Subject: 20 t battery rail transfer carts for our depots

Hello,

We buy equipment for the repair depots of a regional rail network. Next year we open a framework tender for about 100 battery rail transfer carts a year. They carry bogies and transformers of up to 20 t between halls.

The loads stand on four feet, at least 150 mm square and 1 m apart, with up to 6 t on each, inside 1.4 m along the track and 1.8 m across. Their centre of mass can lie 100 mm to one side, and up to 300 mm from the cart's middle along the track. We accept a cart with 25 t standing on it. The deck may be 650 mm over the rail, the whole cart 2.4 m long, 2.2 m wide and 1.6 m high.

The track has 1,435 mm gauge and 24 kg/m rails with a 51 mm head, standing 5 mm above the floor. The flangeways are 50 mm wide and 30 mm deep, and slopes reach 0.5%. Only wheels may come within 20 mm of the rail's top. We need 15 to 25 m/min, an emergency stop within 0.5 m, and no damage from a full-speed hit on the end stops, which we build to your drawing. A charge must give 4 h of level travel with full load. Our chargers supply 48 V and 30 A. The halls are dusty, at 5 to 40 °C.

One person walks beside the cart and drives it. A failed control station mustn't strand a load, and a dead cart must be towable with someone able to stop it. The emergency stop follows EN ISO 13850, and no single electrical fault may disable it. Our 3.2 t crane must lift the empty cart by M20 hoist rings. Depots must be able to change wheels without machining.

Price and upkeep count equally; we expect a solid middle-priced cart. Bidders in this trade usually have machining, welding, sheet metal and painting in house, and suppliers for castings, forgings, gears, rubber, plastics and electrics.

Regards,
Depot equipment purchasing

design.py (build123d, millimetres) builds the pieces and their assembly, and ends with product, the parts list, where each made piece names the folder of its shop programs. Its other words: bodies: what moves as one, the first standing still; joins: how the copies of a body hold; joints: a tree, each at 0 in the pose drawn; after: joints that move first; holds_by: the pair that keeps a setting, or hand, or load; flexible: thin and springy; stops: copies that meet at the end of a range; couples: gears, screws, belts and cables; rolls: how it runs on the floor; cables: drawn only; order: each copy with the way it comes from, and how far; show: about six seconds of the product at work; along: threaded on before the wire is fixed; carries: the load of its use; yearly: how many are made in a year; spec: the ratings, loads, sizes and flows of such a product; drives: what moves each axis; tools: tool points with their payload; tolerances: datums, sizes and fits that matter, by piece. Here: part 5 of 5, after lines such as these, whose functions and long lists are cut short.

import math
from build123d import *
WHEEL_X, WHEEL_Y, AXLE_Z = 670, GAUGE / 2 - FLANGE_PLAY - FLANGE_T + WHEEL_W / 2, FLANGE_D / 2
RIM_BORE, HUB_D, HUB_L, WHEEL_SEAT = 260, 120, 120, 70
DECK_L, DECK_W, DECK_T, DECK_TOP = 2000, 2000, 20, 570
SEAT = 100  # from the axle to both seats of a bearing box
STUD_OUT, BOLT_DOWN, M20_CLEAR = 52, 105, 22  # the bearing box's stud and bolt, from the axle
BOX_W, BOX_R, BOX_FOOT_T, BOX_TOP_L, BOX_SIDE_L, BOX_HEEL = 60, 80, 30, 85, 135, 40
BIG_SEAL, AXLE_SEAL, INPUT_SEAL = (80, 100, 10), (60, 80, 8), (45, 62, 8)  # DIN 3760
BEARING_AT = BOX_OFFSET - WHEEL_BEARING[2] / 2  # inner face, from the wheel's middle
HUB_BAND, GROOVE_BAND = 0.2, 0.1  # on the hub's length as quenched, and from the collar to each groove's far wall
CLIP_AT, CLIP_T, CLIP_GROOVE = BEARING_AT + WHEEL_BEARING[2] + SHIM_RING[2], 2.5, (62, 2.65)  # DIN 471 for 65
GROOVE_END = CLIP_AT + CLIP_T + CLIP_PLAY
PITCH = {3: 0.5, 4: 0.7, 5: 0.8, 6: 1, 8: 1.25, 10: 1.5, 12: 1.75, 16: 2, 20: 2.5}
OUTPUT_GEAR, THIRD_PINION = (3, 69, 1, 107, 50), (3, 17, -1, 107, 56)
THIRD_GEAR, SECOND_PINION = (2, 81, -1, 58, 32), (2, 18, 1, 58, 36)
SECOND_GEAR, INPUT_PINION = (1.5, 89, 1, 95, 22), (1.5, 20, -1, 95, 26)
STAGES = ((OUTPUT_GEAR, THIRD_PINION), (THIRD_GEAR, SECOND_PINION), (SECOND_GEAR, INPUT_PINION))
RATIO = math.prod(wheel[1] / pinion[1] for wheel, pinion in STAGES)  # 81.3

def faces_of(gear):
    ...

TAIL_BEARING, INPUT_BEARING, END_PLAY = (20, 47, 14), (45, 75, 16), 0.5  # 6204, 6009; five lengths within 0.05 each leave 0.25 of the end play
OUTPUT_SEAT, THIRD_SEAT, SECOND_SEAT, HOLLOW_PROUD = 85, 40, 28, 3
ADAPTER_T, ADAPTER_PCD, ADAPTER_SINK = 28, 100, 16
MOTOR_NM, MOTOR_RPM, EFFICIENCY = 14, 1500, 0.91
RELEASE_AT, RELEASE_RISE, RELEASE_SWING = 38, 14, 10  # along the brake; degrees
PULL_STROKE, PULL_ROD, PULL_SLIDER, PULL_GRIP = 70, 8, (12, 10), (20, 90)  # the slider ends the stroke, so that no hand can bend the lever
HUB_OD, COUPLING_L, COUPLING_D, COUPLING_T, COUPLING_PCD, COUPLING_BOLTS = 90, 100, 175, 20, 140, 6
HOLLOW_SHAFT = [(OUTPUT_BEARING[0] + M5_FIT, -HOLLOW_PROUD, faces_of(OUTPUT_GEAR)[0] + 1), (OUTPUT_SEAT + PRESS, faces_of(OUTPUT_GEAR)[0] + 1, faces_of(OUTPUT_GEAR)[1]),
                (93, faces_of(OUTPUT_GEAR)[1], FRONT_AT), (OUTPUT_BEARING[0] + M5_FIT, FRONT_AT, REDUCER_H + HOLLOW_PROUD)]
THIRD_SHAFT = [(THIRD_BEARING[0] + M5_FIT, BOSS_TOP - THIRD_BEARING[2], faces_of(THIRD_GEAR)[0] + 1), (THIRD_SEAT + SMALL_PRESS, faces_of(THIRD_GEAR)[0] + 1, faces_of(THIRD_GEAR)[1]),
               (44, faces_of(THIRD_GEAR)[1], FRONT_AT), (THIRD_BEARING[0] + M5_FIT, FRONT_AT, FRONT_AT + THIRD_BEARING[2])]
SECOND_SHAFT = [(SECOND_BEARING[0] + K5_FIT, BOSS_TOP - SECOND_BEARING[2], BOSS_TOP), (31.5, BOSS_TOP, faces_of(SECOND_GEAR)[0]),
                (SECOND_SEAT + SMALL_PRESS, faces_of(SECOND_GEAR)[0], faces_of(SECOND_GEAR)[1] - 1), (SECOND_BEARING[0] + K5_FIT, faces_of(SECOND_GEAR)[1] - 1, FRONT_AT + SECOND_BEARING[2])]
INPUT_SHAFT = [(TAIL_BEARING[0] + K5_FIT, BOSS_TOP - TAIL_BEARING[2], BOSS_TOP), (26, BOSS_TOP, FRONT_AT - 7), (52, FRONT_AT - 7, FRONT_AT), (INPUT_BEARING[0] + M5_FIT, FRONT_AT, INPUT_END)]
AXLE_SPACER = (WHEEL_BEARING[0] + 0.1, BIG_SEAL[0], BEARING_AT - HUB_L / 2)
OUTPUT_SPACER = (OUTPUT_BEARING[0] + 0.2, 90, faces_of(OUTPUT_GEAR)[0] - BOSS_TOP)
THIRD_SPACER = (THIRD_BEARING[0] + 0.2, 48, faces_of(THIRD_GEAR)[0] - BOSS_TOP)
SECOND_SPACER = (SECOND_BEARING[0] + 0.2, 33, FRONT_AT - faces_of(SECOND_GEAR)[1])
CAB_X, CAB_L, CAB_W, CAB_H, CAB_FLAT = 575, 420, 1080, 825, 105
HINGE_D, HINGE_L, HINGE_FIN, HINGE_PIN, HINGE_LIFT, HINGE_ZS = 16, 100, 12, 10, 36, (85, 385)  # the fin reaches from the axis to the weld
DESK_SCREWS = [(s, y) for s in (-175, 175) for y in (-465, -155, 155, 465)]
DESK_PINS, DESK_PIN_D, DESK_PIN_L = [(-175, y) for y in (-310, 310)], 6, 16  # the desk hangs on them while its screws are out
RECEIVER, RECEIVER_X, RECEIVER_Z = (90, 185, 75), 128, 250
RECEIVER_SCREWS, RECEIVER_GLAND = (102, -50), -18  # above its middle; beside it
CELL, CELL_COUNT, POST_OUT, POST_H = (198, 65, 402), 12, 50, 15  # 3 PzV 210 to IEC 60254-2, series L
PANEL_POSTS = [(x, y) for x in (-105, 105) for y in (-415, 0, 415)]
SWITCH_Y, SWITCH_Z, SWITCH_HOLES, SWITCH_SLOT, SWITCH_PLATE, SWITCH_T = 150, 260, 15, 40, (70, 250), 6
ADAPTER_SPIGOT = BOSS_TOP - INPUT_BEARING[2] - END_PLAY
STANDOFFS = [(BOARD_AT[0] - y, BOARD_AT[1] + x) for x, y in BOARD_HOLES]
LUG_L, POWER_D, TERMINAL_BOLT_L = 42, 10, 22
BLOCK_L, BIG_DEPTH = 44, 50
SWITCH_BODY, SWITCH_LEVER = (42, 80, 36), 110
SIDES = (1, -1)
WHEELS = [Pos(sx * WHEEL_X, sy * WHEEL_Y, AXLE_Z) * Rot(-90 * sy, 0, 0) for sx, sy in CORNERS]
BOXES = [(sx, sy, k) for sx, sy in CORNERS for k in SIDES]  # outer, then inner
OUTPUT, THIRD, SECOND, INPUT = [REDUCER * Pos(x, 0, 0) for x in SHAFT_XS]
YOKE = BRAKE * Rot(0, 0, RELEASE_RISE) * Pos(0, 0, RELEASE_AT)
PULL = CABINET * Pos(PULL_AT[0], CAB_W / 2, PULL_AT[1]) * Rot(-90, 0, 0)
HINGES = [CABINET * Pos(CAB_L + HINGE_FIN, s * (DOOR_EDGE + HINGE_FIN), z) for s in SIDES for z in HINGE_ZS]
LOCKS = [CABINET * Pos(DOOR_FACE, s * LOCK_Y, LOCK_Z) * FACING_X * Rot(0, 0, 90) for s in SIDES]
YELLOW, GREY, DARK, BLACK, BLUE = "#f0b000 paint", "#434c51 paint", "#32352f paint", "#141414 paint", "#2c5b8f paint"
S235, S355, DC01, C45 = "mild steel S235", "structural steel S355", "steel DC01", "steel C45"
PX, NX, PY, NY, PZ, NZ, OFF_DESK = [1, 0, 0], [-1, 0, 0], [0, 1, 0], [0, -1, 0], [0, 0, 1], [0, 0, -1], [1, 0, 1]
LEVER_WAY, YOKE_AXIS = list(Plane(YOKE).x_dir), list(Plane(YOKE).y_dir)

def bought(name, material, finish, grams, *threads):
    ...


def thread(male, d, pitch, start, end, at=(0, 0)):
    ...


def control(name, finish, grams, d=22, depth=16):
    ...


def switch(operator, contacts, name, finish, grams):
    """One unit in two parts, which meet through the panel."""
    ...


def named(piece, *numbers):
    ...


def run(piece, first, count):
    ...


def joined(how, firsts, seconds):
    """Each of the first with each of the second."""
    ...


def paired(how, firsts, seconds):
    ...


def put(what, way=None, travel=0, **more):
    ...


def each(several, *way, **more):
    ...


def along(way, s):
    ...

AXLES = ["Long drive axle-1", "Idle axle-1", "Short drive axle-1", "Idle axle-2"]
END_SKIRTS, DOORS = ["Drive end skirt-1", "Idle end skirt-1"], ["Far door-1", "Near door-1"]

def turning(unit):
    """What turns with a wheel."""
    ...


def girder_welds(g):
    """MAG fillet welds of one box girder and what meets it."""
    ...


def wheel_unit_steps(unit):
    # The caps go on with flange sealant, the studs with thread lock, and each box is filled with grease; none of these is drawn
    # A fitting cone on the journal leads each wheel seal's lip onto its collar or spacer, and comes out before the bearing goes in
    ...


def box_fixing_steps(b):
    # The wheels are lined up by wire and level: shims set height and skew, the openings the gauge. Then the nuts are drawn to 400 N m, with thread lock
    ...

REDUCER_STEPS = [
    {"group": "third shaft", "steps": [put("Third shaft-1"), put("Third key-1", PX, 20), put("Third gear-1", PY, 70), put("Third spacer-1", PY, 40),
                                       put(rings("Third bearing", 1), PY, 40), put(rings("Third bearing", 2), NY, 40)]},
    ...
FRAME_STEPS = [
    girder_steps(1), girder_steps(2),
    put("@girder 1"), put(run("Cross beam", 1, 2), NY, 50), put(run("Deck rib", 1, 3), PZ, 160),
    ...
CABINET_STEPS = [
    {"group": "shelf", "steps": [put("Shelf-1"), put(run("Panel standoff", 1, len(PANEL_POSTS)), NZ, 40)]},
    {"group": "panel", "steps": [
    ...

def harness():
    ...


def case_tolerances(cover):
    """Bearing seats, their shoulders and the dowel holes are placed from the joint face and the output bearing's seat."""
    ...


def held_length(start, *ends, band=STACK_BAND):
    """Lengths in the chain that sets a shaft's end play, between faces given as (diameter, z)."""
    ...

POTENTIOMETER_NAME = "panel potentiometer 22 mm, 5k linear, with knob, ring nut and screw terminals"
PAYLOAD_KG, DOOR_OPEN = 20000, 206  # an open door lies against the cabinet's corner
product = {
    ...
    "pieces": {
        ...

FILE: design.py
        "Pendant": bought("crane pendant 24 V, IP65, with emergency stop mushroom (2 NC), momentary start, forward and reverse, and a screened lead", "ABS", "#f0c000 plastic", 520),
        "Deck grommet": bought("push-in cable grommet for a 50 mm hole, 22 long", "rubber", "black rubber", 16),
        "Conduit grommet": bought("push-in cable grommet for the end of 1 inch steel pipe", "rubber", "black rubber", 6),
        "Cable gland": bought("cable gland M20 x 1.5, cable 6 to 12 mm, nylon, IP68", "PA6", "black plastic", 13, thread(True, 20, 1.5, 0, -9)),
        "Gland nut": bought("hex lock nut M20x1.5, 26 across flats, 5 high", "PA6", "black plastic", 2, thread(False, 20, 1.5, 0, 5)),
        "Panel nut": bought("hex lock nut M52x1.5, 60 across flats, 6 high", "PA6", "black plastic", 8, thread(False, 52, 1.5, 0, 6)),
        "Weld nut": bought("hexagon weld nut DIN 929 M12, plain steel", S235, DARK, 14, thread(False, 12, 1.75, 0, 10)),
        "Tray weld nut": bought("hexagon weld nut DIN 929 M8, plain steel", S235, BLACK, 5, thread(False, 8, PITCH[8], 0, 6.5)),
        **switch("Key switch", "Key switch contacts", "panel key switch 22 mm, 3 positions (pendant, off, radio), maintained, 48 V, with collar and 3 double NO blocks", "chrome", 50),
        **switch("Emergency stop button", "Stop button contacts", "emergency stop mushroom 22 mm, latching, twist to release, with collar and 2 NC blocks", "#d01810 plastic", 28),
        "Speed potentiometer": control(POTENTIOMETER_NAME, "black plastic", 30),
        "Potentiometer nut": bought(POTENTIOMETER_NAME, "PA6", "black plastic", 2, thread(False, 22, 1.5, 0, 6)),
        "Charge display": control("battery charge display with hour meter, 48 V, 52 mm", "black plastic", 90, 52, BIG_DEPTH),
        "Battery isolator": control("battery isolator switch 48 V 250 A, lockable", "#d01810 plastic", 320, 52, BIG_DEPTH),
        "Charge socket": control("battery charge socket 48 V 50 A with pilot contact and cap", "grey plastic", 180, 52, BIG_DEPTH),
        "Alarm beacon": control("sound-and-light alarm 24 V 6 W, 115 dB, neck M20", "#d01810 plastic", 380, 20, 14),
        "Radio receiver": bought("crane radio receiver 24 V 5 W, two monitored stop relays, and relay outputs for start, forward and reverse", "PA6-GF30", "#f03c14 plastic", 650,
                                 thread(False, 6, 1, 0, 14, (0, RECEIVER_SCREWS[1])),
                                 {"male": False, "d": 20, "pitch": 1.5, "from": [RECEIVER_GLAND, -RECEIVER[1] / 2, 48], "to": [RECEIVER_GLAND, 10 - RECEIVER[1] / 2, 48]}),
        "Limit switch": bought("roller lever limit switch, 1 NC + 1 NO, 24 V 6 A, IP66", "zinc die-cast", "#2a6f97 paint", 300,
                               *[thread(False, 5, 0.8, 0, SWITCH_BODY[2], (s * SWITCH_HOLES, 0)) for s in SIDES]),
        "Main fuse": bought("fuse 125 A 80 V DC in a stud holder", "PBT-GF30", "black plastic", 160),
        "Charge fuse": bought("fuse 40 A 80 V DC in a stud holder", "PBT-GF30", "black plastic", 160),
        "Control fuse": bought("fuse 6 A 80 V DC in a screw-terminal holder", "PBT-GF30", "black plastic", 35),
        **{piece: bought("DC contactor 48 V 150 A, coil 24 V 12 W, with 1 NC mirror contact", "PBT-GF30", "light grey plastic", 500) for piece in ("Line contactor", "Main contactor")},
        "Precharge resistor": bought("wirewound resistor 33 ohm 100 W in an aluminium case, with leads", "aluminium", "aluminium", 240),
        "Overload relay": bought("thermal overload relay for AC and DC, 48 to 65 A, set to 55 A, class 10, self-resetting, 1 NC, on its own base", "PBT-GF30", "light grey plastic", 510),
        "Safety relay": bought("safety relay 24 V 2.5 W, two channels with cross-fault detection, monitored start, 3 force-guided NO paths 5 A DC-13", "PA6", "#f0c000 plastic", 190),
        "Mounting rail": bought("top-hat rail EN 60715 TH35 x 7.5, 75 long", "galvanised steel DX51D", "zinc steel", 28),
        "Rail end stop": bought("snap-on end stop for top-hat rail TH35", "PA6", "grey plastic", 9),
        "Motor controller": bought("reversing DC motor controller 48 V, 80 A lasting, 200 A peak, with 24 V logic, ramps, regenerative braking, current limit, a brake relay 2 A and a link-charged relay 2 A",
                                   "aluminium", "black paint", 2600),
        "Converter": bought("DC-DC converter 48 V to 24 V, 150 W, with enable input", "aluminium", "aluminium", 450),
        "Battery cell": bought("maintenance-free lead-acid traction battery cell 2 V 210 Ah, 3 PzV 210", "lead and gel in a PP case", "#5a5f63 plastic", 15500,
                               *[thread(False, 10, 1.5, CELL[2] + POST_H, CELL[2], (s * POST_OUT, 0)) for s in SIDES]),
        "Cell link": bought("insulated flexible cell connector 25 mm2, M10 eyes", "copper, sheathed in rubber", "black rubber", 45),
        "Cable lug": bought("insulated battery cable end 25 mm2, M10 eye", "copper, sheathed in rubber", "black rubber", 28),
        "Terminal bolt": bought("insulated battery terminal bolt M10 x 22, with locking patch", "stainless steel, with a PP head", "black plastic", 22, thread(True, 10, 1.5, 0, -TERMINAL_BOLT_L)),
    },
    "bodies": {
        "frame": ["Deck plate-1"],
        "driven wheelset": [*turning(1), *turning(3), "Hollow shaft-1", "Output gear-1", "Output key-1", "Output spacer-1", *run("Output bearing inner ring", 1, 2), "Reducer key-1",
                            "Cross shaft-1", *run("Coupling key", 1, 4), *[copy for piece in ("Flange coupling", "Gear coupling hub", "Gear coupling sleeve", "Set screw") for copy in run(piece, 1, 2)],
                            *run("Coupling bolt", 1, 2 * COUPLING_BOLTS), *run("Coupling nut", 1, 2 * COUPLING_BOLTS)],
        "third shaft": ["Third shaft-1", "Third gear-1", "Third key-1", "Third spacer-1", *run("Third bearing inner ring", 1, 2)],
        "second shaft": ["Second shaft-1", "Second gear-1", "Short key-1", "Second spacer-1", *run("Second bearing inner ring", 1, 2)],
        "motor shaft": ["Input shaft-1", "Tail bearing inner ring-1", "Input bearing inner ring-1", "Motor rotor-1", "Motor key-1", "Short key-2", "Brake disc-1"],
        "release lever": ["Brake yoke-1", "Release lever-1", "Lever eye-1"],
        "release handle": ["Release handle-1"],
        "far idle wheel": turning(2),
        "near idle wheel": turning(4),
        **{f"{side} door": [door, *run("Hinge socket half", 2 * k - 1, 2), f"Lock barrel-{k}", f"Lock nut-{k}"] for k, (side, door) in enumerate(zip(("far", "near"), DOORS), 1)},
        "far cam": ["Lock plug-1"],
        "near cam": ["Lock plug-2"],
    },
    "joins": [
        *girder_welds(1), *girder_welds(2),
        *joined("weld", ["Deck plate-1"], END_SKIRTS + run("Cross beam", 1, 4) + run("Deck rib", 1, 9) + run("Notched rib", 1, 6)),
        *joined("weld", run("Deck rib", 1, 3), run("Cross beam", 1, 2)),
        *[weld for k in (0, 1) for weld in joined("weld", run("Notched rib", 3 * k + 1, 3), named("Cross beam", k + 1, k + 3)) + joined("weld", run("Deck rib", 3 * k + 4, 3), [f"Cross beam-{k + 3}", END_SKIRTS[k]])],
        *joined("weld", ["Conduit-1"], run("Cross beam", 1, 4)), ["Torque bracket-1", "Cross beam-1", "weld"], ["Stop plate-1", END_SKIRTS[1], "weld"],
        ["Sheath bracket-1", "Deck plate-1", "weld"], *joined("weld", ["Battery tray-1"], run("Tray end", 1, 2)), *joined("rests", run("Battery cell", 1, 2 * CELL_COUNT), ["Battery tray-1"]),
        *paired("weld", run("Tray weld nut", 1, 4), named("Tray end", 1, 1, 2, 2)), *joined("snap", ["Safety relay-1", *run("Rail end stop", 1, 2)], ["Mounting rail-1"]),
        *joined("weld", named("Cable eye", 1, 2, 5), ["Cross beam-3"]), *paired("weld", named("Cable eye", 3, 4, 6), named("Deck rib", 4, 7, 5)),
        *paired("weld", run("Alarm bracket", 1, 2) + run("Switch bracket", 1, 2), 2 * END_SKIRTS),
        *paired("weld", 2 * run("Towing eye", 1, 2), [*named("Deck rib", 5, 8), *END_SKIRTS]),
        # the cabinet is TIG welded, and ground flush outside
        *joined("weld", ["Near side-1", "Far side-1"], ["Cabinet hood-1", "Door frame-1", "Shelf-1"]), *joined("weld", ["Cabinet hood-1"], ["Door frame-1", "Shelf-1"]),
        ["Shelf-1", "Door frame-1", "weld"], ["Pendant hook-1", "Far side-1", "weld"], ["Pendant-1", "Pendant hook-1", "linked"],
        *paired("weld", run("Weld nut", 1, 6), 3 * ["Far side-1", "Near side-1"]), *joined("weld", ["Door frame-1"], run("Hinge pin half", 1, 4)),
        *paired("weld", run("Hinge socket half", 1, 4), [door for door in DOORS for _ in HINGE_ZS]),
        *joined("press", ["Cabinet hood-1"], run("Clinch nut", 1, len(DESK_SCREWS)) + run("Desk pin", 1, len(DESK_PINS))),
        *joined("press", ["Shelf-1"], run("Panel standoff", 1, len(PANEL_POSTS))), *joined("press", ["Control panel-1"], run("Board standoff", 1, len(STANDOFFS))),
        *joined("press", ["Deck plate-1"], run("Deck grommet", 1, 2)), *joined("press", ["Conduit-1"], run("Conduit grommet", 1, 2)),
        *paired("press", run("Wheel", 1, 4), AXLES), *joined("press", ["Cross shaft-1"], run("Gear coupling hub", 1, 2)),
        *paired("press", run("Wheel bearing inner ring", 1, 8), [axle for axle in AXLES for _ in SIDES]),
        *paired("snap", run("Circlip", 1, 8), [axle for axle in AXLES for _ in SIDES]),
        *paired("press", run("Wheel seal", 1, 8) + run("Axle seal", 1, 2), run("Seal cap", 1, 8) + run("Drive cap", 1, 2)),
        *paired("press", ["Output seal-1", "Output seal-2", "Input seal-1", "Torque bush-1", "Torque bush-2"], ["Reducer case-1", "Reducer cover-1", "Motor adapter-1", "Reducer case-1", "Torque bracket-1"]),
        *joined("press", ["Reducer case-1"], run("Case dowel", 1, 2)),
        *joined("press", ["Hollow shaft-1"], ["Output gear-1", *run("Output bearing inner ring", 1, 2)]),
        *joined("press", ["Third shaft-1"], ["Third gear-1", *run("Third bearing inner ring", 1, 2)]),
        *joined("press", ["Second shaft-1"], ["Second gear-1", *run("Second bearing inner ring", 1, 2)]),
        *joined("press", ["Input shaft-1"], ["Tail bearing inner ring-1", "Input bearing inner ring-1"]),
    ],
    "joints": [
        *[{"name": name, "type": "hinge", "on": "frame", "moves": body, "at": list(place.position), "axis": PY} for name, body, place in (
            ("driven axle", "driven wheelset", Pos(WHEEL_X, 0, AXLE_Z)), ("third shaft", "third shaft", THIRD), ("second shaft", "second shaft", SECOND), ("motor", "motor shaft", INPUT),
            ("far idle wheel", "far idle wheel", WHEELS[1]), ("near idle wheel", "near idle wheel", WHEELS[3]))],
        {"name": "brake release", "type": "hinge", "on": "frame", "moves": "release lever", "at": list(YOKE.position), "axis": YOKE_AXIS, "range": [0, RELEASE_SWING], "holds_by": "hand"},
        {"name": "release handle", "type": "slide", "on": "frame", "moves": "release handle", "at": list(PULL.position), "axis": PY, "range": [0, PULL_STROKE], "holds_by": "hand"},
        # Shut, a door is kept on its pins by its lock's barrel; open, it lifts off them. A lock's own wafers hold its plug
        *[joint for k, (side, s) in enumerate(zip(("far", "near"), SIDES)) for joint in (
            {"name": f"{side} door", "type": "hinge", "on": "frame", "moves": f"{side} door", "at": list(HINGES[2 * k].position), "axis": along(PZ, s), "range": [0, DOOR_OPEN], "after": {f"{side} lock": 90}},
            {"name": f"{side} lock", "type": "hinge", "on": f"{side} door", "moves": f"{side} cam", "at": list(LOCKS[k].position), "axis": along(NX, s), "range": [0, 90],
             "holds_by": [f"Lock plug-{k + 1}", f"Lock barrel-{k + 1}"]})],
    ],
    "stops": [{"joint": "release handle", "at": end, "between": ["Release handle-1", "Release barrel-1"]} for end in (0, PULL_STROKE)],
    "couples": [{"follows": follows, "drive": drive, "ratio": -wheel[1] / pinion[1], "between": between} for (wheel, pinion), (follows, drive, between) in zip(STAGES, (
        ("third shaft", "driven axle", ["Third shaft-1", "Output gear-1"]), ("second shaft", "third shaft", ["Second shaft-1", "Third gear-1"]), ("motor", "second shaft", ["Input shaft-1", "Second gear-1"])))]
    + [{"follows": "brake release", "drive": "release handle", "ratio": RELEASE_SWING / PULL_STROKE, "cable": True}],
    # 1036 N m on 350 mm wheels pull 5.9 kN, at 20 m/min; the controller allows twice the rated current
    "drives": [{"joint": "driven axle", "by": ["Motor stator-1", "Motor rotor-1"], "rated": round(MOTOR_NM * RATIO * EFFICIENCY), "peak": round(2 * MOTOR_NM * RATIO * EFFICIENCY),
                "speed": round(6 * MOTOR_RPM / RATIO), "brake": True}],
    "rolls": {"along": PX, "wheels": [["driven axle", "Wheel-1"], ["driven axle", "Wheel-3"], ["far idle wheel", "Wheel-2"], ["near idle wheel", "Wheel-4"]], "driven_by": "driven axle"},
    "tools": [{"on": "Deck plate-1", "at": [(CAB_X - DECK_L / 2) / 2, 0, DECK_TOP], "payload_kg": PAYLOAD_KG}],
    "carries": [{"on": ["Deck plate-1"], "newtons": 9.81 * PAYLOAD_KG}],
    # Rails:
    #   48 V from 24 cells of 210 Ah: battery plug, fuse 125 A, isolator, line contactor, main contactor, controller, overload relay, motor plug, motor (55 A, 110 A at peak) in 25 mm2.
    #   48 V from the charge socket, 30 A, through the charge fuse, 40 A, to the isolator's switched side in 10 mm2: locked off, the socket is dead.
    #   48 V from the isolator through the control fuse, 6 A, to the converter; the key switch closes its enable line, which also feeds the charge display.
    #   24 V, 6 A, from the converter to the relay board (fuse 5 A; all loads take about 4 A).
    # Loads and inputs, on the relay board's eight coded plugs:
    #   the safety relay's three paths: line contactor 0.5 A; the controller's enable, and by its relays the main contactor 0.5 A, both alarms 0.5 A and K3; the brake, 1.7 A through K3;
    #   the controller's logic supply, its direction inputs from K1 and K2, and its speed input from K5; radio receiver; pendant; desk (stop, speed knob, key, the charge socket's pilot);
    #   the frame's loom: brake and its release switch, alarms, the end stop button, and both limit switches, each in its own direction's coil circuit.
    # The key chooses pendant or radio; the other can't start or move the cart, and the pendant works with the radio's handset off.
    # A faulty pendant is unplugged and taken off the cart; the bridging plug in its socket then closes both stop channels in its place, and the radio drives.
    # Stop: the three buttons and, in radio working, the radio's two stop relays lie in both channels of the safety relay. Either channel, or a short between them
    #   or to the pendant lead's screen, drops both contactors, the enable and the brake at once. The charge pilot and the overload relay do the same by cutting its supply.
    # Start: it counts when the button is let go, and only with both contactors proved open by their mirror contacts, the brake set and no direction asked for.
    #   The line contactor then charges the controller's link (10 mF at most) through 33 ohm, 1.5 A; after 1.1 s it is within 2 V, and the controller closes the main contactor on under 70 A.
    # Travel: the speed input stays at zero until the brake's switch says that it has lifted. The overload relay trips from 66 A, and within a minute at 110 A.
    #   When a button is let go or a limit switch opens, the controller ramps the cart down in 1.5 s; only then its brake relay drops K3, and the brake holds.
    # Under the deck the cables are tied to the cable eyes. Their ties, ferrules, lugs and the board's plugs are left off, but for the four lugs on the battery
    "cables": harness(),
    "order": [
        *[group for unit in (1, 2, 3, 4) for group in wheel_unit_steps(unit)], *REDUCER_STEPS, *FRAME_STEPS,
        put("@driven wheelset", NZ, 380), put(["@wheel unit 2"], NZ, 380), put(["@wheel unit 4"], NZ, 380),
        *[step for b in range(1, len(BOXES) + 1) for step in box_fixing_steps(b)],
        put(run("Torque arm", 1, 2), NZ, 300), put(run("Torque bolt", 1, 2), path=[[0, 112, 0], [0, 0, -350]]), put(run("Torque nut", 1, 2), NY, 40),
        *each(["Release lever-1", "Lever eye-1"], path=[along(LEVER_WAY, 150), [600, 0, 0]]),
        put(run("Alarm beacon", 1, 2), NZ, 60), *[put(f"Gland nut-{k + 2}", path=[[0, 0, 20], [0, -70, 0], [0, 0, -450]]) for k in (0, 1)], put(run("Limit switch", 1, 2), NZ, 100),
        *[put(run(piece, 2 * k + 1, 2), along(PX, s), 60) for k, s in enumerate(SIDES) for piece in ("Switch washer", "Switch screw")],
        put("Emergency stop button-2", NX, 60), put("Stop button contacts-2", PX, 30),
        *CABINET_STEPS,
    ],
    "show": [{"move": {"driven axle": 330}, "seconds": 3, "steady": True}, {"move": {"driven axle": 0}, "seconds": 3, "steady": True}],
    "tolerances": {
        "Reducer case": case_tolerances(False), "Reducer cover": case_tolerances(True),
        **{piece: held_length(((bore + d) / 2, 0), ((bore + d) / 2, length))
           for piece, (bore, d, length) in (("Axle spacer", AXLE_SPACER), ("Output spacer", OUTPUT_SPACER), ("Third spacer", THIRD_SPACER), ("Second spacer", SECOND_SPACER))},
        **{piece: held_length(*[(seat + 4, z) for z in faces_of(gear)]) for piece, gear, seat in (("Output gear", OUTPUT_GEAR, OUTPUT_SEAT), ("Third gear", THIRD_GEAR, THIRD_SEAT), ("Second gear", SECOND_GEAR, SECOND_SEAT))},
        **{piece: held_length((steps[low][0] - 2, steps[low][1]), (steps[high][0] - 2, steps[high][2]))
           for piece, steps, low, high in (("Hollow shaft", HOLLOW_SHAFT, 2, 2), ("Third shaft", THIRD_SHAFT, 2, 2), ("Second shaft", SECOND_SHAFT, 1, 1), ("Input shaft", INPUT_SHAFT, 1, 2))},
        "Wheel": held_length(*[(BIG_SEAL[0], s * HUB_L / 2) for s in (-1, 1)], band=HUB_BAND),
        **{piece: held_length((WHEEL_SEAT + 4, -HUB_L / 2), (WHEEL_SEAT + 4, -BEARING_AT), *[(CLIP_GROOVE[0] + 2, s * GROOVE_END) for s in SIDES], band=GROOVE_BAND)
           for piece in ("Idle axle", "Long drive axle", "Short drive axle")},
        "Motor adapter": held_length((ADAPTER_PCD, 0), (INPUT_BEARING[1] - 6, -ADAPTER_SPIGOT)),
        "Bearing box": {"general": "ISO 2768-mK", "datums": [[STUD_OUT - 25, SEAT, 0], [-SEAT, -BOLT_DOWN + 25, 0], [0, BOX_R - 10, BOX_W / 2]],
                        "features": [{"at": [0, 0, 0], "size": "H7", "position": 0.1, "ra": 0.8}]}},
    # The radio's handset, the bridging plug, the charger, the hoist rings and the limit switches' ramps stand apart from the cart, and aren't drawn.
    "spec": {"grams": 2_700_000, "volts": 48, "watts": 2200, "run_hours": 4, "mates": [["Deck plate-1", "M20"]]},
}
